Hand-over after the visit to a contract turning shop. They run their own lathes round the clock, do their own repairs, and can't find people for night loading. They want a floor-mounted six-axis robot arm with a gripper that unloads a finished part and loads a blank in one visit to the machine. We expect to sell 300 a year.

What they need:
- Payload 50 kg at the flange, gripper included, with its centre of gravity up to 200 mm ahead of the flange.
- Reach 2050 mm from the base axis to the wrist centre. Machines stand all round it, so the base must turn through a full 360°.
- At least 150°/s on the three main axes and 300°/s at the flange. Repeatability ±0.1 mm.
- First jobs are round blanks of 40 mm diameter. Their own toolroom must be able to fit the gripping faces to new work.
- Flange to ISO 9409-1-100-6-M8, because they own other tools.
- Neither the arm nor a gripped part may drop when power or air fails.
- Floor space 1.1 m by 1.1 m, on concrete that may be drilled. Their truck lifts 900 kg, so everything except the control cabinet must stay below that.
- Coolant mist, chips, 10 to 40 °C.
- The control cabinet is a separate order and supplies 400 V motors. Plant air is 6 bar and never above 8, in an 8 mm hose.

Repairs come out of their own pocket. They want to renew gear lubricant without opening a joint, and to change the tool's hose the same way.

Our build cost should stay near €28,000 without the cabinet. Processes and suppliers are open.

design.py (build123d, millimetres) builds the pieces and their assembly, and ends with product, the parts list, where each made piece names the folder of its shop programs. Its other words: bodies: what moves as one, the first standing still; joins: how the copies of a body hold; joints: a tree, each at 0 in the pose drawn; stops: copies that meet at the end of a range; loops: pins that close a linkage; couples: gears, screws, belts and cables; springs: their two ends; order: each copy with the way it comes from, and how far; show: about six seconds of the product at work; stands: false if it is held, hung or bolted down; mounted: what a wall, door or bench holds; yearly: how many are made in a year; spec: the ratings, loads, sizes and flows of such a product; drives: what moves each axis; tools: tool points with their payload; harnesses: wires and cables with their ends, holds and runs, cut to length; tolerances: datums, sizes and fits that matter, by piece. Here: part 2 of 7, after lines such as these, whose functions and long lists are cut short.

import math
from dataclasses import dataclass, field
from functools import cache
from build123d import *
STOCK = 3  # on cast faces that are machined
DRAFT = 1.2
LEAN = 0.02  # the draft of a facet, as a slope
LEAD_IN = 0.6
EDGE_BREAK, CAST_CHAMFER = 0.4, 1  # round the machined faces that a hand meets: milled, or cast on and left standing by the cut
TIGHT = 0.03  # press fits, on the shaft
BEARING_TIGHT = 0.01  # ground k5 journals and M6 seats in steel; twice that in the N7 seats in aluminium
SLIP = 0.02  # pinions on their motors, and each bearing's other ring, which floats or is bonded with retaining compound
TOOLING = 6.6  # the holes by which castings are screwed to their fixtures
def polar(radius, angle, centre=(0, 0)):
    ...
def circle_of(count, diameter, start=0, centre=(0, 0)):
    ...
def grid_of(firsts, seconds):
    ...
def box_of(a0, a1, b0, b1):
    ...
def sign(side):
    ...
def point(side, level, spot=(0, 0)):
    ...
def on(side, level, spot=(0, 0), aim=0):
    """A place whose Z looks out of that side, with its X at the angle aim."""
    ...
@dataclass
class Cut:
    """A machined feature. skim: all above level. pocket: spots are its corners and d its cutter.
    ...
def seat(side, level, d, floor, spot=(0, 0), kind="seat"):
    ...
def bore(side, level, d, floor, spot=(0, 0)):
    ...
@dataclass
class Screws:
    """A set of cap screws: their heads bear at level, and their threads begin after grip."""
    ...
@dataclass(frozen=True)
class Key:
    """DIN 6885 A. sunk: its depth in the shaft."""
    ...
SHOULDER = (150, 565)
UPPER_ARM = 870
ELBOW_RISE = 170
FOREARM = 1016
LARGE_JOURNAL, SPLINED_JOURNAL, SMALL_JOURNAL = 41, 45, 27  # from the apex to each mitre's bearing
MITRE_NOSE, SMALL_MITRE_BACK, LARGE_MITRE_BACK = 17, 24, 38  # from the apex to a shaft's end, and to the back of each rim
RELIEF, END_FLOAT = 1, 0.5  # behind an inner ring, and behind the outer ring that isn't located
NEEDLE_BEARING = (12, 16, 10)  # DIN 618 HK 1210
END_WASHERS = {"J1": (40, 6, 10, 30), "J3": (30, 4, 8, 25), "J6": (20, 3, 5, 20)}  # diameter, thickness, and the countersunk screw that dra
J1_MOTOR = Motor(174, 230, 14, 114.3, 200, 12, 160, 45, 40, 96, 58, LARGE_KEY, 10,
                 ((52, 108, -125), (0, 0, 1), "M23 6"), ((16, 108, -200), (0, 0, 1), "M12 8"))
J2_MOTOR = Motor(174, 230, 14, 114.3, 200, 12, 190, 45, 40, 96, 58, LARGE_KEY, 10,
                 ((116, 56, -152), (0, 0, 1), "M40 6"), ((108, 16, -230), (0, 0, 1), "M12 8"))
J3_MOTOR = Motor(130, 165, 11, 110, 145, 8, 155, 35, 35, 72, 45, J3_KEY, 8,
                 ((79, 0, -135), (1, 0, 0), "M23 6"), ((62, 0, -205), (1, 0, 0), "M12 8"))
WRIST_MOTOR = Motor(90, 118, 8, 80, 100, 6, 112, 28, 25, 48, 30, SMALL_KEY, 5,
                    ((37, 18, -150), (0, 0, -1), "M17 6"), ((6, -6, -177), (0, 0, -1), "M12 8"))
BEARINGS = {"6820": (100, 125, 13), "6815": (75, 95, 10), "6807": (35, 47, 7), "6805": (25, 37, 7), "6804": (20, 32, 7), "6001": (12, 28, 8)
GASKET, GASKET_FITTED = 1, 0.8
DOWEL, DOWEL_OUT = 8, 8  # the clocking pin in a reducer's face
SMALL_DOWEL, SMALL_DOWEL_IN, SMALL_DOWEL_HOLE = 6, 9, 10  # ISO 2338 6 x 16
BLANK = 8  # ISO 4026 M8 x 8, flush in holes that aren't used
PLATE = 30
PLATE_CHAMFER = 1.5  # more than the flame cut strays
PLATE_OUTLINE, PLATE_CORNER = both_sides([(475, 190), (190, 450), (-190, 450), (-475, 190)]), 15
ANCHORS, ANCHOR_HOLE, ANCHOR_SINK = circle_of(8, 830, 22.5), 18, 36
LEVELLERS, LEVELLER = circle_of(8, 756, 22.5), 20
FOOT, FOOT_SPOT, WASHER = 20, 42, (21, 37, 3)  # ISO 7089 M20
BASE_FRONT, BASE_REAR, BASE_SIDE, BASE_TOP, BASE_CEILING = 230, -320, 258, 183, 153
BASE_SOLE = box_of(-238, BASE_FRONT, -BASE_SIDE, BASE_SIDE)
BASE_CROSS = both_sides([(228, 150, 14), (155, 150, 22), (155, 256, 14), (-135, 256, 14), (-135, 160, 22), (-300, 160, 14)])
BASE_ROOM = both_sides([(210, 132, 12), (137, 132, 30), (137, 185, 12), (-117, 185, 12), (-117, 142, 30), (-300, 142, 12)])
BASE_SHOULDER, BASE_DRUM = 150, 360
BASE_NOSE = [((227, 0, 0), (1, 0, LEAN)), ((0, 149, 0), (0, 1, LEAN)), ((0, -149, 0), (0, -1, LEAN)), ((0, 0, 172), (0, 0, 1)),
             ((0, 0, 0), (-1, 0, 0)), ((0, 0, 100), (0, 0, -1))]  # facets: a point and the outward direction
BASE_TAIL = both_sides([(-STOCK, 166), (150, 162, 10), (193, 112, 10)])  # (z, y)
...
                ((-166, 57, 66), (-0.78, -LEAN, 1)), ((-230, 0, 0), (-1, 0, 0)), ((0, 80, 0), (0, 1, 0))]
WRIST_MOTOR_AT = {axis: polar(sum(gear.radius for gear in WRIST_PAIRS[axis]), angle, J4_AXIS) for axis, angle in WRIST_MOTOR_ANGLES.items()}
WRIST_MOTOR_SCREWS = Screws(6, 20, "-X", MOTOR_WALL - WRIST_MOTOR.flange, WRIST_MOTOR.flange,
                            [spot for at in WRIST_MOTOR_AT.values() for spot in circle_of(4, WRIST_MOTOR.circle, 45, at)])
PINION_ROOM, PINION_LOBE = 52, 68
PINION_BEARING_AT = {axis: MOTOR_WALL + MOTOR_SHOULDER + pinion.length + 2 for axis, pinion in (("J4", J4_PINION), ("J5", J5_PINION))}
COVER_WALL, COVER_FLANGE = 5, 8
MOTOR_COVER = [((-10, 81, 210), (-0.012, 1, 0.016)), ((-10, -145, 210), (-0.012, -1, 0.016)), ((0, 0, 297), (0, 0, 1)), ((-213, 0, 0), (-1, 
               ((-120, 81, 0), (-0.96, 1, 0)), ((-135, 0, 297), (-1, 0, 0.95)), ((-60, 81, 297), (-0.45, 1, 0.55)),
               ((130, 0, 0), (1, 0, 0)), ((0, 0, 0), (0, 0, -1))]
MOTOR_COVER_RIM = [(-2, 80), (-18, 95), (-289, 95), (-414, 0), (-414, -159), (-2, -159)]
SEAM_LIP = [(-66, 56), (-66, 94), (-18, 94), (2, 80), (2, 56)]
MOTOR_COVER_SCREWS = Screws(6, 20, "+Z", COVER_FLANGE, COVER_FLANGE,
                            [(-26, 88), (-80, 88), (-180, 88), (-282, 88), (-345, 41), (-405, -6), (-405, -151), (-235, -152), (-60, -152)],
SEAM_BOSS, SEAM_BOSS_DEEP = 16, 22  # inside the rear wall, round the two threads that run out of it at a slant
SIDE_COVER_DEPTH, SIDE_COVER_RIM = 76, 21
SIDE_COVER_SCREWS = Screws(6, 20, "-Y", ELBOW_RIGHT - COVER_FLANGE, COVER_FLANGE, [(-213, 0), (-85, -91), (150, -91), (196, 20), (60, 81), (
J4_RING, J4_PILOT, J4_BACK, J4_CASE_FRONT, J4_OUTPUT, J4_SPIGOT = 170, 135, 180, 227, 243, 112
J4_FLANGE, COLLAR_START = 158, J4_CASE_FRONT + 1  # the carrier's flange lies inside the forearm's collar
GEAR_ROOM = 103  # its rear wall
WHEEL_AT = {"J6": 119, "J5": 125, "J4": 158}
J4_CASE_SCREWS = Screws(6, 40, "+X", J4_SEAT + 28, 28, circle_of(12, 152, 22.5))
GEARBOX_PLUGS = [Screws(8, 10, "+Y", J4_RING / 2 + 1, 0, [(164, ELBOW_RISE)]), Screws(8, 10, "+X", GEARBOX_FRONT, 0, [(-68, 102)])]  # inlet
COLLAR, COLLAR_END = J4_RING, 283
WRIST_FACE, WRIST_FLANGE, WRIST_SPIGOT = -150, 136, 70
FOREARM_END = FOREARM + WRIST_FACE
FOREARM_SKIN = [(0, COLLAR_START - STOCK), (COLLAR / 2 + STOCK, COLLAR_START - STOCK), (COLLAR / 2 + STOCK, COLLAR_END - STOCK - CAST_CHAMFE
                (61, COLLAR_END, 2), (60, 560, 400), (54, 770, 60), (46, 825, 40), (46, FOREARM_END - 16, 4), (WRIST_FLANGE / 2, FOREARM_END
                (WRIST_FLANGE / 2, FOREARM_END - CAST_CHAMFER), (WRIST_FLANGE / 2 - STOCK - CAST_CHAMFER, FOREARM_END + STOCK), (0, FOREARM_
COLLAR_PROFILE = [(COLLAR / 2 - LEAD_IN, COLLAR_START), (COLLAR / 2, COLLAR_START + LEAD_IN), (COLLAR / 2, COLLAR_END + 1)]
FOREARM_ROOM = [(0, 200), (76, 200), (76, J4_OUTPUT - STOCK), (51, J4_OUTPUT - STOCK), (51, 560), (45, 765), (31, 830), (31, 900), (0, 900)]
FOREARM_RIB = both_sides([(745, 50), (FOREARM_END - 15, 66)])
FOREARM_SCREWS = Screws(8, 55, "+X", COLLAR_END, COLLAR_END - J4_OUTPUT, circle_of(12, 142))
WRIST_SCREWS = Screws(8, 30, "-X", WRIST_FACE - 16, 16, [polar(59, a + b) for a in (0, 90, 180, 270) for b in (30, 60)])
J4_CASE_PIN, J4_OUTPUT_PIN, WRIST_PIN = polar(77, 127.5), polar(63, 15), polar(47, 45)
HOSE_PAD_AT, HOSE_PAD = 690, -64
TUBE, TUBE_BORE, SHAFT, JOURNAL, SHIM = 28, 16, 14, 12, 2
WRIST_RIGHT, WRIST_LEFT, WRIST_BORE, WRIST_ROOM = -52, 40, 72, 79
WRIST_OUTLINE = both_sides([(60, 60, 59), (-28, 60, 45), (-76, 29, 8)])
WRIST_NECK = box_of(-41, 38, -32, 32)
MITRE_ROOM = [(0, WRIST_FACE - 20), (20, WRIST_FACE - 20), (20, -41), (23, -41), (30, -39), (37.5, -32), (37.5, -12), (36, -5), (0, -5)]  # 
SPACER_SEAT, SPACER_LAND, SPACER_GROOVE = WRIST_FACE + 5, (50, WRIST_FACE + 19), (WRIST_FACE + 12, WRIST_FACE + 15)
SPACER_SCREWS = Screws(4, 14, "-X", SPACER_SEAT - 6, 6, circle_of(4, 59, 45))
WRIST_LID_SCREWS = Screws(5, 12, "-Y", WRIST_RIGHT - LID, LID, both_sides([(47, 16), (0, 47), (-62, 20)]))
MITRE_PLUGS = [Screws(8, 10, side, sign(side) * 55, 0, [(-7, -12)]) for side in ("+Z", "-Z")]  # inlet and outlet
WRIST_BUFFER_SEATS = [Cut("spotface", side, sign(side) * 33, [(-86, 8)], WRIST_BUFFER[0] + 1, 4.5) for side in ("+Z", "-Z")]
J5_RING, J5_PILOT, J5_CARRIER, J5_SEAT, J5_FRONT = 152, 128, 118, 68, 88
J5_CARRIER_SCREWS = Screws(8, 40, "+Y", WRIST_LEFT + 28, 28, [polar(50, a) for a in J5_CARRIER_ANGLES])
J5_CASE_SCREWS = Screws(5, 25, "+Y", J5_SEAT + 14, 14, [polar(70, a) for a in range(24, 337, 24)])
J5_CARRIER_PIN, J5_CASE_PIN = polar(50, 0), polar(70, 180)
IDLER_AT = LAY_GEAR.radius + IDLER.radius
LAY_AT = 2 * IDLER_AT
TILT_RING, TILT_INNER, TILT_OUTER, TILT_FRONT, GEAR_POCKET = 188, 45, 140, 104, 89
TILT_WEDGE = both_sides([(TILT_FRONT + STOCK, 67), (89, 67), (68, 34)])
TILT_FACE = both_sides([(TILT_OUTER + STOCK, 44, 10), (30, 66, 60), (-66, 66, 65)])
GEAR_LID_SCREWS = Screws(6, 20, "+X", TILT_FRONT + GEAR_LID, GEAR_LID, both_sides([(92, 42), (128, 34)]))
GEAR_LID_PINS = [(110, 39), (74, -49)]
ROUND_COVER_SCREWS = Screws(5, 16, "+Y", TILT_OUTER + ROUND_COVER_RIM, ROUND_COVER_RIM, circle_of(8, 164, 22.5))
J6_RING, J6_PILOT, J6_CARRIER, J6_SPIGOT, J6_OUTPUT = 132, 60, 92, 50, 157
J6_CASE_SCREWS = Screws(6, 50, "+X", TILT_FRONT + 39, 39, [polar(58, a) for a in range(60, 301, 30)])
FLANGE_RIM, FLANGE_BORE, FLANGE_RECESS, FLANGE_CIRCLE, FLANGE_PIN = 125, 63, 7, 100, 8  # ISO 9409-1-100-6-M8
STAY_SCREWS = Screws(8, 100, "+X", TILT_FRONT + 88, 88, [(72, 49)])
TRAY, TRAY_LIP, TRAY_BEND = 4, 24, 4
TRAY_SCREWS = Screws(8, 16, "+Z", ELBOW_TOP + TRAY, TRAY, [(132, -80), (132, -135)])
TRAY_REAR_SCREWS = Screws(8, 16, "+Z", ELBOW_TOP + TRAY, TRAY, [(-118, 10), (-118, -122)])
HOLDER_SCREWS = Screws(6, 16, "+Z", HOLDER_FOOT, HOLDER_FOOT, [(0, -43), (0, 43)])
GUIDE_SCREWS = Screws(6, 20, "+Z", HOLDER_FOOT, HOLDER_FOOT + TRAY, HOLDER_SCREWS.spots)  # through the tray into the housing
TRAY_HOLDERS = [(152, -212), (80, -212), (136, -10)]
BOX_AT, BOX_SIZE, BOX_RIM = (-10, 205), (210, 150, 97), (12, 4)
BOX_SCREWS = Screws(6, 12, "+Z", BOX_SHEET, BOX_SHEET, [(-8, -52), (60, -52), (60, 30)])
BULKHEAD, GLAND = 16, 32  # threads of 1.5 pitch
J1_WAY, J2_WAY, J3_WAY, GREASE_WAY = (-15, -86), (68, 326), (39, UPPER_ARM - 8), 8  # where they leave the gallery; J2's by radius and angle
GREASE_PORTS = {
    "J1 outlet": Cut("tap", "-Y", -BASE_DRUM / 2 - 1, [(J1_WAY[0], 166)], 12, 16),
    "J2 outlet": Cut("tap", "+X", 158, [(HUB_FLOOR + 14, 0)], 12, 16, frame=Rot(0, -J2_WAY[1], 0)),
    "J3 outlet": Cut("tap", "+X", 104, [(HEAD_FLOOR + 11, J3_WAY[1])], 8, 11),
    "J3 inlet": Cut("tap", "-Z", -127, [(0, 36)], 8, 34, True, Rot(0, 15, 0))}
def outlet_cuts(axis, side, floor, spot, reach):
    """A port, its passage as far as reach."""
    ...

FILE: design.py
# ---------------------------------------------------------------- zero marks
# Two drilled dots stand in line across each joint at its zero. They find the motor's turn, and its encoder the place within it
ZERO_MARKS = {name: Cut("drill", side, level, [spot], 3, 2.5) for name, (side, level, spot) in {
    "J1 base": ("+Y", BASE_DRUM / 2 + 1, (0, 176)), "J1 case": ("+Y", J1_RING / 2, (0, 197)),
    "J2 case": ("+Z", J2_RING / 2, (0, 30)), "J2 arm": ("+Z", HUB / 2, (0, 56)),
    "J3 arm": ("-X", -104.5, (140, UPPER_ARM)), "J3 case": ("-X", -J3_RING / 2, (109, 0)),
    "J4 case": ("+Y", J4_RING / 2, (222, 0)), "J4 forearm": ("-Y", -COLLAR / 2, (234, 0)),
    "J5 wrist": ("+Y", 38.5, (-101, 0)), "J5 housing": ("-X", -TILT_RING / 2 - 1, (59, 0)),
    "J6 case": ("+Z", J6_RING / 2, (138, 0)), "J6 flange": ("+X", FLANGE_RIM / 2, (0, -13))}.items()}


# ================================================================ features
PLANES = {"X": Plane.YZ, "Y": Plane.XZ, "Z": Plane.XY}
SUBTRACT, INTERSECT = Mode.SUBTRACT, Mode.INTERSECT


def outline(corners, radius=0, plane=Plane.XY):
    """A polygon with rounded corners; a corner's third number is its own radius."""
    if sum(p[0] * q[1] - q[0] * p[1] for p, q in zip(corners, corners[1:] + corners[:1])) < 0:
        corners = corners[::-1]
    with BuildSketch(plane, mode=Mode.PRIVATE) as sketch:
        Polygon(*[corner[:2] for corner in corners], align=None)
        for a, b, *own in corners:
            if size := own[0] if own else radius:
                fillet(sketch.vertices().sort_by_distance((a, b, 0))[0], size)
    return sketch.sketch.face()


def plane_at(axis, level):
    return Plane(point(axis, level), PLANES[axis].x_dir, PLANES[axis].z_dir)


def prism(axis, start, end, corners, radius=0, taper=0, grow=0, mode=Mode.ADD):
    """Extrudes an outline along an axis; taper narrows it toward its end."""
    face, way = outline(corners, radius, plane_at(axis, start)), point(axis, 1 if end > start else -1)
    if grow:
        face = Face(face.outer_wire().offset_2d(grow))
    return extrude(face if face.normal_at().dot(way) > 0 else -face, abs(end - start), taper=taper, mode=mode)


def turned(profile, axis="Z", spot=(0, 0), mode=Mode.ADD):
    """Revolves (radius, level) corners about an axis."""
    origin, way, out = point(axis, 0, spot), point(axis, 1), point(axis, 0, (1, 0))
    return revolve(outline(profile, 0, Plane(origin, out, out.cross(way))), Axis(origin, way), mode=mode)


def disc(axis, start, end, d, spot=(0, 0), hole=0, taper=0, mode=Mode.ADD):
    less = abs(end - start) * math.tan(math.radians(taper))
    return turned([(hole / 2, start), (d / 2, start), (d / 2 - less, end), (hole / 2, end)], axis, spot, mode)


def trim(side, level, frame=Location()):
    """Takes away all that lies beyond a level."""
    split(bisect_by=Plane(frame * on(side, level)), keep=Keep.BOTTOM)


def faceted(facets, radius, inset=0):
    """The convex body behind these facets, with all edges rounded."""
    with BuildPart(mode=Mode.PRIVATE) as body:
        Box(2000, 2000, 2000)
        for origin, way in facets:
            split(bisect_by=Plane(origin, z_dir=way).offset(-inset - radius), keep=Keep.BOTTOM)
        if radius:
            offset(amount=radius, kind=Kind.ARC)
    return body.part


def tap_drill_depth(cut):
    return cut.depth + 2 * cut.pitch


def cutter(cut):
    """The room that a round feature takes, below z = 0."""
    r, deep = cut.d / 2, -cut.depth
    wall = [(r + LEAD_IN, 0), (r, -LEAD_IN)] if cut.kind in ("seat", "ream") else [(r, 0)]
    cone = 1 / math.tan(math.radians(cut.tip / 2))
    if cut.kind == "tap" and not cut.through:
        core, end = r - cut.pitch / 2, -tap_drill_depth(cut)
        floor = [(r, deep), (core, deep), (core, end), (0, end - core * cone)]
    else:
        floor = [(r, deep), (0, deep - r * cone * (cut.kind in ("ream", "drill") and not cut.through))]
    with BuildPart(mode=Mode.PRIVATE) as tool:
        turned([(0, 0), *wall, *floor])
    return tool.part


def machine(cuts):
    """Cuts the listed features into the part that is being built."""
    for cut in cuts:
        if cut.kind == "skim":
            trim(cut.side, cut.level, cut.frame)
        elif cut.kind == "pocket":
            prism(cut.side[1], cut.level, cut.level - sign(cut.side) * cut.depth, cut.spots, cut.d / 2 + 0.5, mode=SUBTRACT)
        else:
            tool = cutter(cut)
            with Locations(*cut.places):
                add(tool, mode=SUBTRACT)


def skim(side, level, frame=None):
    return Cut("skim", side, level, frame=frame or Location())


def pad_cut(side, level, corners, cutter_d=20):
    """Mills the stock off a pad, down to level."""
    return Cut("pocket", side, level + sign(side) * (STOCK + 1), corners, cutter_d, STOCK + 1)


def tooling(side, level, spots, depth):
    return Cut("drill", side, level, spots, TOOLING, depth, True)


def square_at(spot, side):
    return box_of(spot[0] - side / 2, spot[0] + side / 2, spot[1] - side / 2, spot[1] + side / 2)


def pin_hole(side, level, spot, d=DOWEL, depth=DOWEL_OUT + 3):
    return Cut("ream", side, level, [spot], d, depth)


def small_pin_hole(side, level, spot):
    return pin_hole(side, level, spot, SMALL_DOWEL, SMALL_DOWEL_HOLE)


def clocking_hole(side, level, spot):
    """For a pin far from its pilot: it only finds the bolt pattern."""
    return Cut("drill", side, level, [spot], DOWEL + 0.5, DOWEL_OUT + 3)


def shifted(screws, by=(0, 0), level=0):
    """The same screws, seen from a frame with another origin."""
    spots = [(a + by[0], b + by[1]) for a, b in screws.spots]
    return Screws(screws.size, screws.length, screws.side, screws.level + level, screws.grip, spots)


def key_slot(key, level, axis="Z", aim=0):
    """A round-ended keyway in a shaft, with its middle at level."""
    with BuildSketch(Plane(on("+" + axis, level, aim=aim) * Plane.ZY.offset(-key.floor).location), mode=Mode.PRIVATE) as slot:
        SlotOverall(key.length, key.width)
    extrude(slot.sketch, -key.height, mode=SUBTRACT)


def keyway(key, start, end):
    prism("Z", start, end, box_of(0, key.roof, -key.width / 2, key.width / 2), mode=SUBTRACT)


# ================================================================ harness clamps
CLAMP_BAND, CLAMP_WIDE = 3, 16
CLAMPS = {  # bore, side, level, screw, the way from the screw to the bundle
    "base": (30, "-Z", 100, (-135, 28), -90), "turret": (20, "+Z", 366, (42, -72), 180), "duct": (26, "+Z", DECK_PAD + 7, (-76, 170), 0),
    "arm foot": (26, "+Y", 150, (-26, 215), 0), "arm head": (36, "+Y", 158, (-31, 778), 0), "elbow": (26, "-Y", -55, (-105, -22), 90)}
CLAMP_SCREWS = {name: Screws(6, 12, side, level + sign(side) * CLAMP_BAND, CLAMP_BAND, [spot]) for name, (_, side, level, spot, _) in CLAMPS.items()}
POST = 20


def clamp_post(name, root, mode=Mode.ADD):
    _, side, level, spot, _ = CLAMPS[name]
    disc(side[1], level, root, POST, spot, taper=-2, mode=mode)


# ================================================================ floor plate and base
PLATE_CUTS = [BASE_SCREWS.threads(PLATE), Cut("tap", "+Z", 0, LEVELLERS, LEVELLER, PLATE, True), Cut("ream", "+Z", 0, BASE_PINS, BASE_PIN[0], PLATE, True)]


@cache
def make_floor_plate():
    with BuildPart() as plate:
        prism("Z", -PLATE, 0, PLATE_OUTLINE, PLATE_CORNER)
        chamfer(plate.edges().group_by(Axis.Z)[-1], PLATE_CHAMFER)
        with Locations(*ANCHORS):
            CounterSinkHole(ANCHOR_HOLE / 2, ANCHOR_SINK / 2, PLATE, 90)
        machine(PLATE_CUTS)
    return plate.part


STOP_SLOT = box_of(STOP_AT - STOP_FOOT[0] / 2 - 0.2, STOP_AT + STOP_FOOT[0] / 2 + 0.2, -STOP_TRAVEL - STOP_FOOT[0] / 2, STOP_TRAVEL + STOP_FOOT[0] / 2)
BASE_TOOLING = [tooling("+Z", BASE_TOP + STOCK, DECK_HOLES, 34), tooling("+Z", FOOT + STOCK, FOOT_HOLES, 27)]
BASE_CUTS = [
    skim("-Z", 0), BASE_SCREWS.holes_from_behind(), J1_CARRIER_SCREWS.seats(STOCK, 28), CLAMP_SCREWS["base"].threads(),
    skim("+Z", BASE_TAIL_TOP), bore("+Z", BASE_TAIL_TOP, BASE_DRUM + 12, BASE_TOP), seat("+Z", BASE_TOP, J1_SPIGOT, BASE_TOP - 6),
    seat("+Z", BASE_TOP - 6, J1_SEAL[0], BASE_CEILING - 1), J1_CARRIER_SCREWS.holes_from_behind(), pin_hole("+Z", BASE_TOP, J1_CARRIER_PIN),
    Cut("spotface", "+Z", FOOT + STOCK, BASE_SCREWS.spots, FOOT_SPOT, STOCK), Cut("spotface", "+Z", BASE_SHOULDER + 1, EYE_HOLES, FOOT_SPOT, 6),
    Cut("tap", "+Z", BASE_SHOULDER - 5, EYE_HOLES, 20, 30), Cut("pocket", "+Z", BASE_TAIL_TOP, STOP_SLOT, 20, STOP_FOOT[1] + 0.2), KEEPER_SCREWS.threads(),
    skim("-X", BASE_REAR)]
BASE_DRILLED = [PANEL_SCREWS.threads(), BASE_EARTH.threads(), Cut("ream", "+Z", FOOT + 2, BASE_PINS, BASE_PIN[0], FOOT + 2, True), ZERO_MARKS["J1 base"],
                *outlet_cuts("J1", "+Z", BASE_TOP - 6, J1_WAY, J1_WAY[1])]


@cache
def base_casting():
    """Like each casting: the outer body with its stock, and the room that the cores keep free."""
    with BuildPart() as skin:
        prism("Z", -STOCK, BASE_SHOULDER, BASE_CROSS, taper=DRAFT)
        fillet(skin.edges().group_by(Axis.Z)[-1], 8)
        notch = faceted(BASE_NOTCH, 15)
        add([notch, notch.mirror(Plane.XZ)], mode=SUBTRACT)
        prism("Z", -STOCK, FOOT + 2, BASE_SOLE, 36, taper=DRAFT)
        add(faceted(BASE_NOSE, 9))
        turned([(0, 100), (BASE_DRUM / 2 + 2, 100), (BASE_DRUM / 2, BASE_TOP + STOCK), (0, BASE_TOP + STOCK)])
        prism("X", BASE_REAR - STOCK, -150, [(y, z, *r) for z, y, *r in BASE_TAIL])
        chamfer(skin.edges().group_by(Axis.X)[0].sort_by(Axis.Z)[1:], STOCK + CAST_CHAMFER)
    with BuildPart() as room:
        prism("Z", -20, BASE_CEILING - 18, BASE_ROOM, taper=DRAFT)
        prism("Z", -20, BASE_WING_TOP, BASE_WINGS, 12, taper=DRAFT)
        disc("Z", 0, BASE_CEILING, BASE_DRUM - 60, taper=DRAFT)
        prism("Z", 0, BASE_CEILING, box_of(-180, 205, -110, 110), 20, taper=DRAFT)
        disc("Z", 100, 210, J1_SEAL[0] - 2 * STOCK)
        prism("X", BASE_REAR - 20, -280, BASE_WINDOW, 12)
        clamp_post("base", BASE_CEILING + 1, SUBTRACT)
        prism("X", EARTH_BOSS_FACE, EARTH_BOSS_FACE + 22, EARTH_BOSS, 6, mode=SUBTRACT)
    return skin.part, room.part


def finished(casting, cuts):
    skin, room = casting
    with BuildPart() as piece:
        add(skin)
        add(room, mode=SUBTRACT)
        machine(cuts)
    return piece.part


@cache
def make_base():
    return finished(base_casting(), BASE_TOOLING + BASE_CUTS + BASE_DRILLED)


# ================================================================ turret, hood and duct
J1_MOTOR_PAD = circle_of(4, 244, 0, J1_MOTOR_AT)
DUCT_PAD = box_of(-96, LEG_FRONT, 64, 152)
TOWER_PADS = [box_of(DUCT_REAR, -62, TOWER_BACK + 2, 62), box_of(42, 56, 38, TOWER_FACE)]  # under the tower's two legs
TURRET_TOOLING = [tooling("+Z", DECK, [DRAIN], 32)]
TURRET_CUTS = [
    skim("-Z", TURRET_SOLE), seat("-Z", TURRET_SOLE, J1_PILOT, TURRET_SOLE + 14), bore("-Z", J1_BEARING_AT - 1, 150, J1_BEARING_AT + 2),
    seat("-Z", J1_BEARING_AT + 2, BEARINGS["6820"][1] + SLIP, J1_SEAL_AT - 1), seat("-Z", J1_SEAL_AT - 1, J1_SEAL[1], J1_SEAL_AT + J1_SEAL[2]),
    J1_CASE_SCREWS.threads(), clocking_hole("-Z", TURRET_SOLE, J1_CASE_PIN),
    Cut("pocket", "+Z", DECK_PAD + 12, circle_of(4, 252, 0, J1_MOTOR_AT), 20, 12), seat("+Z", DECK_PAD, J1_MOTOR.pilot, DECK_PAD - 5, J1_MOTOR_AT), J1_MOTOR_SCREWS.threads(),
    pad_cut("+Z", DECK_PAD, box_of(-102, 20, 58, 158)), pad_cut("+Z", DECK_PAD, box_of(-121, -56, 12, 68)), pad_cut("+Z", DECK_PAD, box_of(32, 59, 30, 62)),
    DUCT_SCREWS.threads(), J1_PLUGS.threads(DECK - J1_BEARING_AT - 2), CLAMP_SCREWS["turret"].threads(),
    Cut("spotface", "+Z", HOOD_SEAM + STOCK, HOOD_SCREWS.spots, HOOD_LUG + 4, STOCK), HOOD_SCREWS.threads(),
    bore("+Y", WALL_LEFT + STOCK, 2 * WALL_RADIUS + 6, WALL_LEFT, SHOULDER), seat("+Y", WALL_LEFT, J2_PILOT, J2_BACK - 1, SHOULDER),
    J2_CASE_SCREWS.threads(), clocking_hole("+Y", WALL_LEFT, J2_CASE_PIN), Cut("tap", "+Z", 0, d=10, depth=20, frame=FRONT_BUFFER),
    pad_cut("-Y", WALL_RIGHT, square_at(SHOULDER, J2_MOTOR.square + 10)), seat("-Y", WALL_RIGHT, J2_MOTOR.pilot, WALL_RIGHT + 5, SHOULDER), J2_MOTOR_SCREWS.threads(24), J2_PLUGS.threads(23)]


@cache
def turret_casting():
    with BuildPart() as skin:
        add(faceted(BOWL, 14))
        trim("+Z", HOOD_SEAM - 1)
        add(faceted(BOWL_ROOM, 6, BOWL_WALL), mode=SUBTRACT)
        for spot in HOOD_SCREWS.spots:
            disc("Z", HOOD_SEAM + 2, HOOD_SEAM - 24, HOOD_LUG, spot, taper=2)
        turned(TURRET_DRUM)
        disc("Z", DECK, TURRET_SOLE + 8, 112, J1_MOTOR_AT, taper=2)
        prism("Z", TURRET_SOLE + 1, TURRET_LUG_TOP, TURRET_LUG, 4)
        with Locations(FRONT_BUFFER):
            Cylinder(BUFFER[0] / 2, 42, align=(Align.CENTER, Align.CENTER, Align.MAX))
        prism("Z", 276, DECK - 3, MARK_PAD, 4, taper=DRAFT)
        prism("Y", WALL_RIGHT + 2, WALL_LEFT - 2, WALL_FOOT, 12)
        for start, end, section in WALL_HAUNCHES:
            prism("X", start, end, section)
        disc("Y", WALL_LEFT - 3, WALL_RIGHT + 18, 22, WALL_BOSS)
        prism("Y", WALL_RIGHT - STOCK, WALL_RIGHT + 5, square_at(SHOULDER, J2_MOTOR.square + 2), 16)
        turned([(0, WALL_RIGHT + 1), (WALL_RADIUS, WALL_RIGHT + 1, 16), (WALL_RADIUS, WALL_LEFT + STOCK), (0, WALL_LEFT + STOCK)], "Y", SHOULDER)
        prism("Z", DECK - 5, DECK_PAD + STOCK, J1_MOTOR_PAD, 20)
        prism("Z", DECK - 25, DECK_PAD + STOCK, DUCT_PAD, 14)
        for pad in TOWER_PADS:
            prism("Z", DECK - 3, DECK_PAD + STOCK, pad, 6)
        clamp_post("turret", DECK - 1)
    with BuildPart() as room:
        turned([(0, 240), (134, 240), (134, J1_BEARING_AT + 2), (72, J1_BEARING_AT + 2), (70, J1_BEARING_AT - 1), (47, J1_BEARING_AT - 1), (47, 365), (0, 365)])
        disc("Z", J1_GEAR_AT - 7, 365, 84, J1_MOTOR_AT)
        disc("Z", J1_GEAR_AT - 13, J1_GEAR_AT, END_WASHERS["J1"][0] + 18, J1_MOTOR_AT)
        disc("Z", J1_BEARING_AT - 14, J1_BEARING_AT + 2, 44, J1_OUTLET_BAY)
        turned([(0, -60), (54, -60), (54, J2_BACK - 3), (138, J2_BACK - 3), (139, 30), (0, 30)], "Y", SHOULDER)
    return skin.part, room.part


@cache
def make_turret():
    return finished(turret_casting(), TURRET_TOOLING + TURRET_CUTS)


HOOD_CUTS = [Cut("spotface", "-Z", HOOD_SEAM - STOCK, HOOD_SCREWS.spots, HOOD_LUG + 4, STOCK), HOOD_SCREWS.holes_from_behind()]


@cache
def hood_casting():
    with BuildPart() as skin:
        add(faceted(HOOD, 14))
        prism("Y", WALL_RIGHT - 2, 40, HOOD_HEM, mode=SUBTRACT)
        prism("Z", 280, HOOD_SEAM + 1, box_of(-360, 300, -360, WALL_LEFT - HOOD_WALL), mode=SUBTRACT)
        for spot in HOOD_SCREWS.spots:
            disc("Z", HOOD_SEAM - 2, HOOD_SCREWS.level, HOOD_LUG, spot, taper=2)
    return skin.part, faceted(HOOD, 14 - HOOD_WALL, HOOD_WALL)


@cache
def make_turret_hood():
    return finished(hood_casting(), [*HOOD_CUTS, HOOD_BLANKS, HOOD_REAR_BLANK])


DUCT_TOOLING = [tooling("+Z", DECK_PAD + 9, [(-50, 86), *grid_of((-86, -15), (116, 210))], 13), tooling("+Y", TOWER_FACE, [(-98, 458), (-98, 524)], 41),
                tooling("+Y", DUCT_INNER + DUCT_WALL, [(75, 440), (145, 502)], 9)]  # they also drain it
DUCT_CUTS = [
    skim("-Z", DECK_PAD), DUCT_SCREWS.holes_from_behind(), Cut("tap", "-Z", DECK_PAD, CLAMP_SCREWS["duct"].spots, 6, 9, True),
    pad_cut("+Z", TOWER_TOP, box_of(-120, -36, 4, 80)), Cut("tap", "+Z", TOWER_TOP, [BUFFER_AT], 10, 19), pad_cut("+Z", DUCT_TOP, box_of(DUCT_REAR - 30, LEG_FRONT + 30, 71, 246), 50),
    LEG_LID_SCREWS.threads(), DUCT_SCREWS.seats(STOCK, 16), Cut("spotface", "+Z", DUCT_SCREWS.level + STOCK, CLAMP_SCREWS["duct"].spots, POST + 2, STOCK),
    skim("+Y", DUCT_OUTER), bore("+Y", J2_LINER[2] + STOCK, J2_LINER[0] + 4, J2_LINER[2], SHOULDER), seat("+Y", J2_LINER[2], J2_LINER[0], ARM_LID_AT + 1, SHOULDER),
    DUCT_COVER_SCREWS.threads(), TOWER_LID_SCREWS.threads()]


@cache
def duct_casting():
    with BuildPart() as skin:
        prism("Y", DUCT_OUTER + STOCK, DUCT_INNER, DUCT_OUTLINE, taper=DRAFT)
        fillet(skin.edges().group_by(Axis.Y)[0], 6)
        disc("Y", DUCT_INNER + 8, ARM_LID_AT + 3, 106, SHOULDER, taper=2)
        prism("Y", TOWER_FACE - 10, DUCT_OUTER - 8, box_of(DUCT_REAR, LEG_FRONT, DECK_PAD - STOCK, DUCT_TOP - 1), 5)
        prism("Z", DUCT_TOP - 10, DUCT_TOP + STOCK, LEG_LID, 6)
        prism("Y", TOWER_BACK, TOWER_FACE - 1, TOWER, 5)
        prism("Y", TOWER_FACE - 10, TOWER_FACE, TOWER_LID, 6)
        prism("Z", 554, TOWER_TOP + STOCK, TOWER_HEAD, 6, taper=DRAFT)
        disc("Z", TOWER_TOP - 14, TOWER_TOP + STOCK, BUFFER[0], BUFFER_AT)
    with BuildPart() as room:
        prism("Y", DUCT_OUTER + 20, DUCT_INNER + DUCT_WALL, DUCT_ROOM)
        disc("Y", ARM_LID_AT - 15, DUCT_OUTER, J2_LINER[0] - 2 * STOCK, SHOULDER)
        prism("Y", TOWER_FACE - 20, DUCT_OUTER - 12, box_of(-97, -4, DECK_PAD + 9, DUCT_TOP - 8), 6)
        prism("Z", DECK_PAD, DUCT_TOP, box_of(DUCT_REAR, TOWER_POST, TOWER_BACK, 70), 6, mode=SUBTRACT)
        prism("Z", DUCT_TOP - 20, DUCT_TOP + 20, LEG_WINDOW, 8)
        prism("Y", TOWER_BACK - 15, TOWER_FACE - 8, TOWER_ROOM, 5)
        prism("Y", TOWER_FACE - 15, TOWER_FACE + 20, TOWER_WINDOW, 8)
        prism("Y", TOWER_POCKET_FLOOR, TOWER_FACE + 20, TOWER_POCKET, 5)
    return skin.part, room.part


@cache
def make_cable_duct():
    return finished(duct_casting(), DUCT_TOOLING + DUCT_CUTS)


DUCT_COVER_CUTS = [skim("-Y", DUCT_OUTER), DUCT_COVER_SCREWS.holes_from_behind(), DUCT_COVER_SCREWS.seats(DUCT_CROWN - DUCT_COVER_SCREWS.level, 13)]


@cache
def duct_cover_casting():
    with BuildPart() as skin:
        prism("Y", DUCT_OUTER - STOCK, DUCT_CROWN, DUCT_OUTLINE, taper=10)
        fillet(skin.edges().group_by(Axis.Y)[-1], 4)
    with BuildPart() as room:
        prism("Y", DUCT_OUTER - STOCK, DUCT_CROWN - COVER_WALL, DUCT_ROOM, taper=4, grow=-2)
        fillet(room.edges().group_by(Axis.Y)[-1], 3)
    return skin.part, room.part


@cache
def make_duct_cover():
    return finished(duct_cover_casting(), DUCT_COVER_CUTS)


# ================================================================ upper arm
def arm_section(z, half, inner, step, channel, outer, cored, halved=False):
    """The arm's cross-section: a broad box with the narrower cable channel on its outer face, drafted from the parting.
    The skin's corners are rounded, the core's are chamfered."""
    right = [(0, inner), (half - LEAN * (ARM_PARTING - inner), inner), (half, step), (channel + 2, step + 6), (channel, outer), (0, outer)]
    corners = [Vector(x, y, z) for x, y in right]
    with BuildLine(mode=Mode.PRIVATE) as side:
        last = corners[0]
        for before, corner, after in zip(corners, corners[1:], corners[2:]):
            start, end = (corner + (p - corner).normalized() * min(ARM_CORNER, (0.3 if cored else 0.45) * (p - corner).length) for p in (before, after))
            Line(last, start)
            Line(start, end) if cored else Bezier(start, corner, end)
            last = end
        Line(last, corners[-1])
        if halved:
            Line(corners[-1], corners[0])
        else:
            mirror(about=Plane.YZ)
    return Face(Wire(side.edges()))

def arm_body(rows, cored):
    with BuildPart(mode=Mode.PRIVATE) as body:
        loft([arm_section(*row, cored) for row in rows], ruled=cored)
        revolve(arm_section(*rows[-1], cored, halved=True), Axis((0, 0, rows[-1][0]), (0, -1, 0)), 180)
        if not cored:
            revolve(arm_section(*rows[0], cored, halved=True), Axis.Y, 180)
    return body.part


J3_AXIS = (0, UPPER_ARM)
ARM_TOOLING = [tooling("-Y", 76, [(25, 178), (-25, 178)], 36), tooling("-Y", 118, [(56, 776), (-56, 776)], 32)]
ARM_BLANKS = [Cut("tap", "-Y", cut.level, cut.spots, BLANK, cut.depth, True) for cut in ARM_TOOLING]
RIB_HIGH = 23
RIB_TAPS = Cut("tap", "+Y", HUB_WEB + RIB_HIGH, [polar(109, 90 + hand * RIB_ANGLE) for hand in (1, -1)], 6, 10)
ARM_CUTS = [
    bore("-Y", HUB_FACE - STOCK - 1, HUB + 8, HUB_FACE), bore("-Y", HUB_FACE, HUB_SKIRT, HUB_STEP), seat("-Y", HUB_STEP, J2_CARRIER, HUB_FLOOR),
    J2_CARRIER_SCREWS.holes_from_behind(), pin_hole("-Y", HUB_FLOOR, J2_CARRIER_PIN),
    bore("-Y", HEAD_FACE - STOCK - 1, 206, HEAD_FACE, J3_AXIS), seat("-Y", HEAD_FACE, J3_CARRIER, HEAD_FLOOR, J3_AXIS), seat("-Y", HEAD_FLOOR, J3_SEAL[0], HEAD_WEB + 4, J3_AXIS),
    shifted(J3_CARRIER_SCREWS, J3_AXIS).holes_from_behind(), pin_hole("-Y", HEAD_FLOOR, (J3_CARRIER_PIN[0], J3_CARRIER_PIN[1] + UPPER_ARM)),
    skim("+Y", ARM_LID_AT), ARM_LID_SCREWS.threads(), J2_CARRIER_SCREWS.seats(4, 26), CLAMP_SCREWS["arm foot"].threads(),
    shifted(ARM_EARTH, level=-LUG).seats(STOCK, POST + 2), ARM_EARTH.threads(),
    pad_cut("+Y", HEAD_LID_AT, box_of(-108, 108, 738, UPPER_ARM + 104)), HEAD_LID_SCREWS.threads(), shifted(J3_CARRIER_SCREWS, J3_AXIS).seats(10, 20), CLAMP_SCREWS["arm head"].threads(),
    Cut("tap", "+Y", HEAD_LID_AT, HEAD_TAPS, 6, 8), Cut("tap", "+Y", ARM_ROWS[0][-1] + 0.5, [ARM_TAP], 6, 8), RIB_TAPS, *ARM_BLANKS, ZERO_MARKS["J2 arm"], ZERO_MARKS["J3 arm"],
    *outlet_cuts("J2", "-Y", HUB_FLOOR, polar(*J2_WAY), J2_WAY[0]), *outlet_cuts("J3", "-Y", HEAD_FLOOR, J3_WAY, J3_WAY[0])]


@cache
def arm_casting():
    with BuildPart() as recess:
        turned([(RECESS_INNER, HUB_WEB + 2, 3), (RECESS_OUTER - 4, HUB_WEB + 2, 3), (RECESS_OUTER, 250), (RECESS_INNER - 14, 250)], "Y")
        prism("Y", HUB_WEB, 260, box_of(-RECESS_NECK / 2, RECESS_NECK / 2, 0, 140), mode=SUBTRACT)
        for angle in (90 + RIB_ANGLE, 90 - RIB_ANGLE):
            with Locations(on("+Y", HUB_WEB, polar(100, angle), angle)):
                Box(80, RECESS_RIB, 2 * RIB_HIGH, mode=SUBTRACT)
    with BuildPart() as skin:
        add(arm_body([(UPPER_ARM * k / (len(ARM_ROWS) - 1), *row) for k, row in enumerate(ARM_ROWS)], cored=False))
        turned([(0, HUB_FACE - STOCK), (HUB / 2 - 1, HUB_FACE - STOCK), (HUB / 2, 80), (HUB / 2 - 3, 96), (HUB / 2 - 32, 112), (0, 112)], "Y")
        disc("Y", HEAD_FACE + 12, HEAD_FACE - STOCK, 198, J3_AXIS, taper=DRAFT)
        prism("Y", 125, J2_LUG_FACE, J2_LUG, 8, taper=DRAFT)
        prism("Y", 132, J3_LUG_FACE, J3_LUG, 6, taper=DRAFT)
        prism("Y", ARM_PARTING, HEAD_EAR_FACE, HEAD_EAR, 6, taper=DRAFT)
        prism("X", -HUB, HUB, SKIRT_NOTCH, mode=SUBTRACT)
        add(recess.part, mode=SUBTRACT)
        prism("Y", 222, ARM_LID_AT + STOCK, ARM_LID, 8)
        prism("Y", 200, HEAD_LID_AT + STOCK, HEAD_LID, grow=-1.5)
    with BuildPart() as room:
        add(arm_body(ARM_ROOM_ROWS, cored=True))
        disc("Y", 255, ARM_MOUTH_FLOOR, ARM_MOUTH)
        prism("Z", 0, 150, box_of(-ARM_THROAT / 2, ARM_THROAT / 2, ARM_MOUTH_FLOOR + 2, 216), 12)
        prism("Y", 205, 255, ARM_WINDOW, 12)
        prism("Y", 185, 235, HEAD_WINDOW)
        disc("Y", 100, 160, J3_SEAL[0] - 2 * STOCK, J3_AXIS)
        disc("Y", HUB_STEP - 5, HUB_FLOOR - STOCK, J2_CARRIER - 2 * STOCK, taper=2)
        disc("Y", 30, HUB_STEP - STOCK, HUB_SKIRT - STOCK, taper=2)
        clamp_post("arm foot", 105, SUBTRACT)
        disc("Y", ARM_EARTH.level + 1, 105, POST, ARM_EARTH.spots[0], taper=-2, mode=SUBTRACT)
        clamp_post("arm head", 135, SUBTRACT)
    return skin.part, room.part


@cache
def make_upper_arm():
    return finished(arm_casting(), ARM_TOOLING + ARM_CUTS)


# ================================================================ elbow housing and covers
BOX_PLACE = on("-Y", ELBOW_RIGHT, BOX_AT)
GUIDE_THREADS = shifted(GUIDE_SCREWS, TRAY_HOLDERS[2], ELBOW_TOP + TRAY).threads()
GEARBOX_PORTS = [plug.threads(wall) for plug, wall in zip(GEARBOX_PLUGS, (30, 9))] + [GREASE_PORTS["J3 inlet"]]
ELBOW_CUTS = [
    skim("-Y", ELBOW_RIGHT), SIDE_COVER_SCREWS.threads(), Cut("tap", "-Y", ELBOW_RIGHT, shifted(BOX_SCREWS, BOX_AT).spots, BOX_SCREWS.size, 12),
    pad_cut("-Y", 0, square_at(J3_MOTOR_AT, J3_MOTOR.square + 5), 50), seat("-Y", 0, J3_MOTOR.pilot, 5, J3_MOTOR_AT), J3_MOTOR_SCREWS.threads(),
    J3_PLUGS.threads(26), CLAMP_SCREWS["elbow"].threads(),
    skim("+Y", ELBOW_LUG_FACE), bore("+Y", J3_SEAT + STOCK, J3_RING + 6, J3_SEAT), seat("+Y", J3_SEAT, J3_PILOT, J3_BACK - 2), bore("+Y", J3_BEARING_AT + 11, 116, J3_BEARING_AT + 8),
    seat("+Y", J3_BEARING_AT + 8, BEARINGS["6815"][1] + SLIP, J3_BEARING_AT), bore("+Y", J3_BEARING_AT, J3_RELIEF, J3_BEARING_AT - RELIEF),
    seat("+Y", J3_BEARING_AT - RELIEF, J3_SEAL[1], J3_SEAL_AT), J3_CASE_SCREWS.threads(), pin_hole("+Y", J3_SEAT, J3_CASE_PIN),
    bore("+X", J4_SEAT + 14, J4_RING + 8, J4_SEAT, J4_AXIS), seat("+X", J4_SEAT, J4_PILOT, J4_BACK - 2, J4_AXIS), bore("+X", GEAR_ROOM + STOCK, 46, GEAR_ROOM, J4_AXIS),
    seat("+X", GEAR_ROOM, BEARINGS["6001"][1] - 2 * BEARING_TIGHT, GEAR_ROOM - 8, J4_AXIS), bore("+X", GEAR_ROOM - 8, 23, GEAR_ROOM - 10, J4_AXIS),
    shifted(J4_CASE_SCREWS, J4_AXIS).threads(), pin_hole("+X", J4_SEAT, (J4_CASE_PIN[0], J4_CASE_PIN[1] + ELBOW_RISE)),
    Cut("spotface", "+X", GEARBOX_FRONT + STOCK, [ELBOW_IO, ELBOW_AIR], 26, STOCK), Cut("tap", "+X", GEARBOX_FRONT, [ELBOW_IO, ELBOW_AIR], BULKHEAD, ELBOW_BULKHEAD, True, fine=True),
    *(cut for at in WRIST_MOTOR_AT.values() for cut in (pad_cut("-X", MOTOR_WALL, square_at(at, WRIST_MOTOR.square + 10), 50), seat("-X", MOTOR_WALL, WRIST_MOTOR.pilot, MOTOR_WALL + 4, at))),
    *(pin_hole("-X", level, WRIST_MOTOR_AT[axis], NEEDLE_BEARING[1] - TIGHT, NEEDLE_BEARING[2] + 5) for axis, level in PINION_BEARING_AT.items()),
    WRIST_MOTOR_SCREWS.threads(), *(plug.seats(STOCK) for plug in GEARBOX_PLUGS), *GEARBOX_PORTS,
    skim("+Z", ELBOW_TOP), TRAY_SCREWS.threads(), GUIDE_THREADS, skim("+Z", 0, SEAM), MOTOR_COVER_SCREWS.threads()]


@cache
def elbow_casting():
    with BuildPart() as skin:
        add(faceted(ELBOW_LOWER, 8))
        add(faceted(ELBOW_UPPER, 6, 0.5))
        add(faceted(ELBOW_RECESS, 4), mode=SUBTRACT)
        prism("Y", 50, ELBOW_LEFT - 1.5, NOSE_RIB, 6, taper=DRAFT)
        turned([(0, 110), (J4_RING / 2 + 4, 110), (J4_RING / 2 + 2, J4_SEAT + STOCK), (0, J4_SEAT + STOCK)], "X", J4_AXIS)
        prism("Y", 40, ELBOW_LUG_FACE + STOCK, ELBOW_LUG, 8)
        disc("Y", J3_SEAT + STOCK, 140, J3_RING + 8, mode=SUBTRACT)
        turned([(0, 10), (J3_RING / 2 + 2, 10, 10), (J3_RING / 2 + 1, J3_SEAT + STOCK), (0, J3_SEAT + STOCK)], "Y")
        prism("X", GEAR_ROOM + 2, GEARBOX_FRONT + 10, ELBOW_POCKET, 8, mode=SUBTRACT)
        for axis, d in (("J4", PINION_LOBE), ("J5", PINION_ROOM)):
            nose = PINION_BEARING_AT[axis] + 23
            turned([(0, 112), (d / 2, 112), (d / 2, nose, 12), (0, nose)], "X", WRIST_MOTOR_AT[axis])
        extrude(outline(SEAM_LIP, 6, Plane(SEAM).offset(-21)), 27)
        trim("-Y", ELBOW_RIGHT - STOCK)
        trim("+Z", STOCK, SEAM)
    with BuildPart() as room:
        prism("Y", -10, 45, ELBOW_GALLERY, 10)
        prism("Y", -20, 21, box_of(40, 200, -67, 160), mode=SUBTRACT)
        disc("Y", -20, 50, J3_RING - 2, mode=SUBTRACT)
        disc("Y", -20, 50, 82, J3_MOTOR_AT, mode=SUBTRACT)  # the wall of the J3 grease room goes round the pinion
        disc("Y", 40, ELBOW_LUG_FACE - 16, 26, (151, 52))
        disc("Y", 40, 70, 20, (112, 98))
        prism("X", -230, MOTOR_WALL - STOCK, ELBOW_BAY, 8)
        prism("X", -230, MOTOR_WALL - STOCK, ELBOW_LOFT, 8)
        disc("Y", 1 - STOCK, 24, 17, J3_MOTOR_SCREWS.spots[1], mode=SUBTRACT)  # boss round the motor's upper thread
        with BuildSketch(Plane(SEAM).offset(-SEAM_BOSS_DEEP)), Locations(*MOTOR_COVER_SCREWS.spots[4:6]):
            Circle(SEAM_BOSS / 2)
        extrude(amount=SEAM_BOSS_DEEP + STOCK, mode=SUBTRACT)
        add(faceted(ELBOW_ROOM_BACK, 0), mode=INTERSECT)
        trim("+Z", 20, SEAM)
        prism("Y", ELBOW_RIGHT - 20, -STOCK, ELBOW_SIDE_WINDOW, 10)
        prism("X", 60, GEARBOX_FRONT - ELBOW_BULKHEAD, ELBOW_TUNNEL, 8)
        prism("X", GEAR_ROOM + STOCK, GEARBOX_FRONT - ELBOW_BULKHEAD, ELBOW_TUNNEL_BAY, 8)
        turned([(0, -20), (35, -20), (35, J3_BEARING_AT + 11), (55, J3_BEARING_AT + 11), (57, J3_BEARING_AT + 8), (94, J3_BEARING_AT + 8), (95, 80), (0, 80)], "Y")
        disc("Y", -20, J3_GEAR_AT + 4, 62, J3_MOTOR_AT)
        disc("Y", 0, J3_GEAR_AT + 7, END_WASHERS["J3"][0] + 14, J3_MOTOR_AT)
        turned([(0, GEAR_ROOM + STOCK), (20, GEAR_ROOM + STOCK), (22, GEAR_ROOM), (60, GEAR_ROOM), (60, WHEEL_AT["J5"] + 11), (63, WHEEL_AT["J5"] + 14), (63, 215), (0, 215)], "X", J4_AXIS)
        for axis, at in WRIST_MOTOR_AT.items():
            disc("X", 60, PINION_BEARING_AT.get(axis, PINION_BEARING_AT["J5"]), PINION_ROOM, at)
        disc("X", GEAR_ROOM + 8, PINION_BEARING_AT["J5"], 20, GEARBOX_PLUGS[1].spots[0])  # the bay of the grease outlet
        clamp_post("elbow", 0, SUBTRACT)
    return skin.part, room.part


@cache
def make_elbow_housing():
    return finished(elbow_casting(), ELBOW_CUTS)


MOTOR_COVER_CUTS = [skim("-Z", GASKET_FITTED, SEAM), MOTOR_COVER_SCREWS.holes_from_behind(), skim("+Z", ELBOW_TOP), TRAY_REAR_SCREWS.threads()]


@cache
def motor_cover_casting():
    with BuildPart() as skin:
        add(faceted(MOTOR_COVER, 8))
        trim("-Z", -STOCK, SEAM)
        extrude(outline(MOTOR_COVER_RIM, 10, Plane(SEAM).offset(-STOCK)), COVER_FLANGE + STOCK, taper=2)
        for spot in TRAY_REAR_SCREWS.spots:
            disc("Z", ELBOW_TOP + 2, ELBOW_TOP - 16, 20, spot, taper=-10)
    with BuildPart() as room:
        add(faceted(MOTOR_COVER, 8 - COVER_WALL, COVER_WALL))
        trim("-Z", -20, SEAM)
        for spot in TRAY_REAR_SCREWS.spots:
            disc("Z", ELBOW_TOP - 24, ELBOW_TOP, 20, spot, taper=-10, mode=SUBTRACT)
    return skin.part, room.part


@cache
def make_motor_cover():
    return finished(motor_cover_casting(), MOTOR_COVER_CUTS)


SIDE_COVER_CUTS = [skim("+Y", ELBOW_RIGHT - GASKET_FITTED), SIDE_COVER_SCREWS.holes_from_behind()]


@cache
def side_cover_casting():
    with BuildPart() as skin:
        prism("Y", ELBOW_RIGHT, ELBOW_RIGHT - SIDE_COVER_DEPTH, ELBOW_SIDE_WINDOW, 10, taper=DRAFT, grow=COVER_WALL + 1)
        fillet(skin.edges().group_by(Axis.Y)[0], 10)
        prism("Y", ELBOW_RIGHT + STOCK, SIDE_COVER_SCREWS.level, ELBOW_SIDE_WINDOW, 10, taper=2, grow=SIDE_COVER_RIM)
    with BuildPart() as room:
        prism("Y", ELBOW_RIGHT + STOCK, ELBOW_RIGHT - SIDE_COVER_DEPTH + COVER_WALL, ELBOW_SIDE_WINDOW, 10, taper=DRAFT, grow=1)
        fillet(room.edges().group_by(Axis.Y)[0], 5)
    return skin.part, room.part


@cache
def make_side_cover():
    return finished(side_cover_casting(), SIDE_COVER_CUTS)


# ================================================================ forearm and wrist
FOREARM_CUTS = [
    skim("-X", COLLAR_START), bore("-X", COLLAR_START, J4_FLANGE + 1, J4_OUTPUT), seat("-X", J4_OUTPUT, J4_SPIGOT, J4_OUTPUT + 6),
    FOREARM_SCREWS.holes_from_behind(), pin_hole("-X", J4_OUTPUT, J4_OUTPUT_PIN), ZERO_MARKS["J4 forearm"],
    skim("+X", FOREARM_END), seat("+X", FOREARM_END, WRIST_SPIGOT, FOREARM_END - 6), shifted(WRIST_SCREWS, level=FOREARM).holes_from_behind(), pin_hole("+X", FOREARM_END, WRIST_PIN),
    pad_cut("-Z", HOSE_PAD, square_at((HOSE_PAD_AT, 0), 120)), Cut("tap", "-Z", HOSE_PAD, shifted(HOLDER_SCREWS, (HOSE_PAD_AT, 0)).spots, 6, 11)]


@cache
def forearm_casting():
    with BuildPart() as skin:
        turned(FOREARM_SKIN, "X")
        prism("Y", -5, 5, FOREARM_RIB)
        prism("Z", -5, 5, FOREARM_RIB)
        prism("Z", 0, HOSE_PAD - STOCK, box_of(HOSE_PAD_AT - 13, HOSE_PAD_AT + 13, -53, 53), 6, taper=DRAFT)
    with BuildPart() as room:
        turned(FOREARM_ROOM, "X")
    return skin.part, room.part


@cache
def make_forearm():
    with BuildPart() as forearm:
        add(finished(forearm_casting(), FOREARM_CUTS))
        turned([*COLLAR_PROFILE, (COLLAR, COLLAR_END + 1), (COLLAR, COLLAR_START)], "X", mode=SUBTRACT)  # the collar is turned with its pilot, and locates the wrist's end
    return forearm.part


WRIST_CUTS = [
    pad_cut("-Y", WRIST_RIGHT, box_of(-84, 68, -68, 68)), WRIST_LID_SCREWS.threads(),
    pad_cut("+Y", WRIST_LEFT, box_of(-84, 68, -68, 68)), seat("+Y", WRIST_LEFT, WRIST_BORE, WRIST_LEFT - 10), J5_CARRIER_SCREWS.threads(), pin_hole("+Y", WRIST_LEFT, J5_CARRIER_PIN), ZERO_MARKS["J5 wrist"],
    skim("-X", WRIST_FACE), seat("-X", WRIST_FACE, WRIST_SPIGOT, SPACER_SEAT), seat("-X", SPACER_SEAT, SPACER_LAND[0], SPACER_LAND[1] + 1),
    bore("-X", SPACER_LAND[1] + 1, BEARINGS["6807"][1] + 2.5, -SPLINED_JOURNAL - 10), seat("-X", -SPLINED_JOURNAL - 10, BEARINGS["6807"][1] - 2 * BEARING_TIGHT, -SPLINED_JOURNAL),
    bore("-X", -SPLINED_JOURNAL, 43, -LARGE_MITRE_BACK), SPACER_SCREWS.threads(), WRIST_SCREWS.threads(18), pin_hole("-X", WRIST_FACE, WRIST_PIN),
    *(cut for plug, buffer in zip(MITRE_PLUGS, WRIST_BUFFER_SEATS) for cut in (plug.seats(6, buffer.d), buffer, plug.threads(21)))]


@cache
def wrist_casting():
    with BuildPart() as skin:
        prism("Y", WRIST_RIGHT - STOCK, WRIST_LEFT + STOCK, WRIST_OUTLINE)
        prism("X", WRIST_FACE + 10, -50, WRIST_NECK, 20)
        turned([(0, WRIST_FACE - STOCK), (WRIST_FLANGE / 2, WRIST_FACE - STOCK), (WRIST_FLANGE / 2, WRIST_FACE + 18, 3), (52, WRIST_FACE + 18), (30, WRIST_FACE + 44), (0, WRIST_FACE + 44)], "X")
    with BuildPart() as room:
        turned([(0, WRIST_RIGHT - 20), (WRIST_ROOM / 2, WRIST_RIGHT - 20), (WRIST_ROOM / 2, WRIST_LEFT - 9), (33, WRIST_LEFT - 9), (33, WRIST_LEFT + 20), (0, WRIST_LEFT + 20)], "Y")
        turned(MITRE_ROOM, "X")
    return skin.part, room.part


@cache
def make_wrist_body():
    return finished(wrist_casting(), WRIST_CUTS)


LAY_SLEEVE, LAY_COLLAR, LAY_COLLAR_AT, IDLER_PIN_ROOT = 43.5, 47, TILT_FRONT - 5, 16
LAY_FLAT, LAY_FLAT_AT, LAY_SCREW = Key(LAY_SLEEVE, 9, 2, 1.25, 13), 82, (6, 20)  # a set screw bears on this flat of the lay sleeve
LAY_SCREW_TAP = Cut("tap", "-Z", -52, [(LAY_FLAT_AT, LAY_AT)], LAY_SCREW[0], 32, True)
TILT_CUTS = [
    skim("+Y", TILT_OUTER), seat("+Y", TILT_OUTER, J5_RING + 2, J5_SEAT), seat("+Y", J5_SEAT, J5_PILOT, TILT_INNER - 1), ROUND_COVER_SCREWS.threads(),
    skim("+X", TILT_FRONT), bore("+X", TILT_FRONT, 86, GEAR_POCKET, (IDLER_AT, 0)), bore("+X", TILT_FRONT, 44, GEAR_POCKET),
    bore("+X", TILT_FRONT, LAY_COLLAR, LAY_COLLAR_AT, (LAY_AT, 0)), seat("+X", LAY_COLLAR_AT, LAY_SLEEVE, 72, (LAY_AT, 0)), pin_hole("+X", GEAR_POCKET, (IDLER_AT, 0), JOURNAL, IDLER_PIN_ROOT + 2),
    J6_CASE_SCREWS.threads(), GEAR_LID_SCREWS.threads(), STAY_SCREWS.threads(), Cut("ream", "+X", TILT_FRONT, GEAR_LID_PINS, SMALL_DOWEL, SMALL_DOWEL_HOLE)]
TILT_DRILLED = [J5_CASE_SCREWS.threads(), small_pin_hole("+Y", J5_SEAT, J5_CASE_PIN), LAY_SCREW_TAP, ZERO_MARKS["J5 housing"]]


@cache
def tilt_casting():
    with BuildPart() as skin:
        prism("X", 60, TILT_FRONT + STOCK, TILT_FACE)
        prism("Y", -80, 160, TILT_WEDGE, mode=INTERSECT)
        turned([(0, TILT_INNER), (TILT_RING / 2 + 1, TILT_INNER, 10), (TILT_RING / 2 - 1, TILT_OUTER + STOCK), (0, TILT_OUTER + STOCK)], "Y")
    with BuildPart() as room:
        turned([(0, TILT_INNER - 15), (61, TILT_INNER - 15), (61, J5_SEAT + STOCK), (73, J5_SEAT + STOCK), (74, TILT_OUTER + 20), (0, TILT_OUTER + 20)], "Y")
    return skin.part, room.part


@cache
def make_tilting_housing():
    return finished(tilt_casting(), TILT_CUTS + TILT_DRILLED)


# ================================================================ sheet pieces
def flat(axis, start, end, corners, radius, cuts):
    with BuildPart() as sheet:
        prism(axis, start, end, corners, radius)
        machine(cuts)
    return sheet.part


def gasket(side, level, corners, radius, window, window_radius, cuts, grow=0):
    with BuildPart() as rubber:
        prism(side[1], level, level + sign(side) * GASKET, corners, radius, grow=grow)
        prism(side[1], level, level + sign(side) * GASKET, window, window_radius, mode=SUBTRACT)
        machine(cuts)
    return rubber.part


PANEL_TAPS = [Cut("tap", "-X", PANEL_FACE, shifted(screws, at).spots, screws.size, PANEL, True)
              for screws, at in (*((SOCKET_SCREWS, at) for at in PANEL_SOCKETS), (BATTERY_SCREWS, BATTERY))]
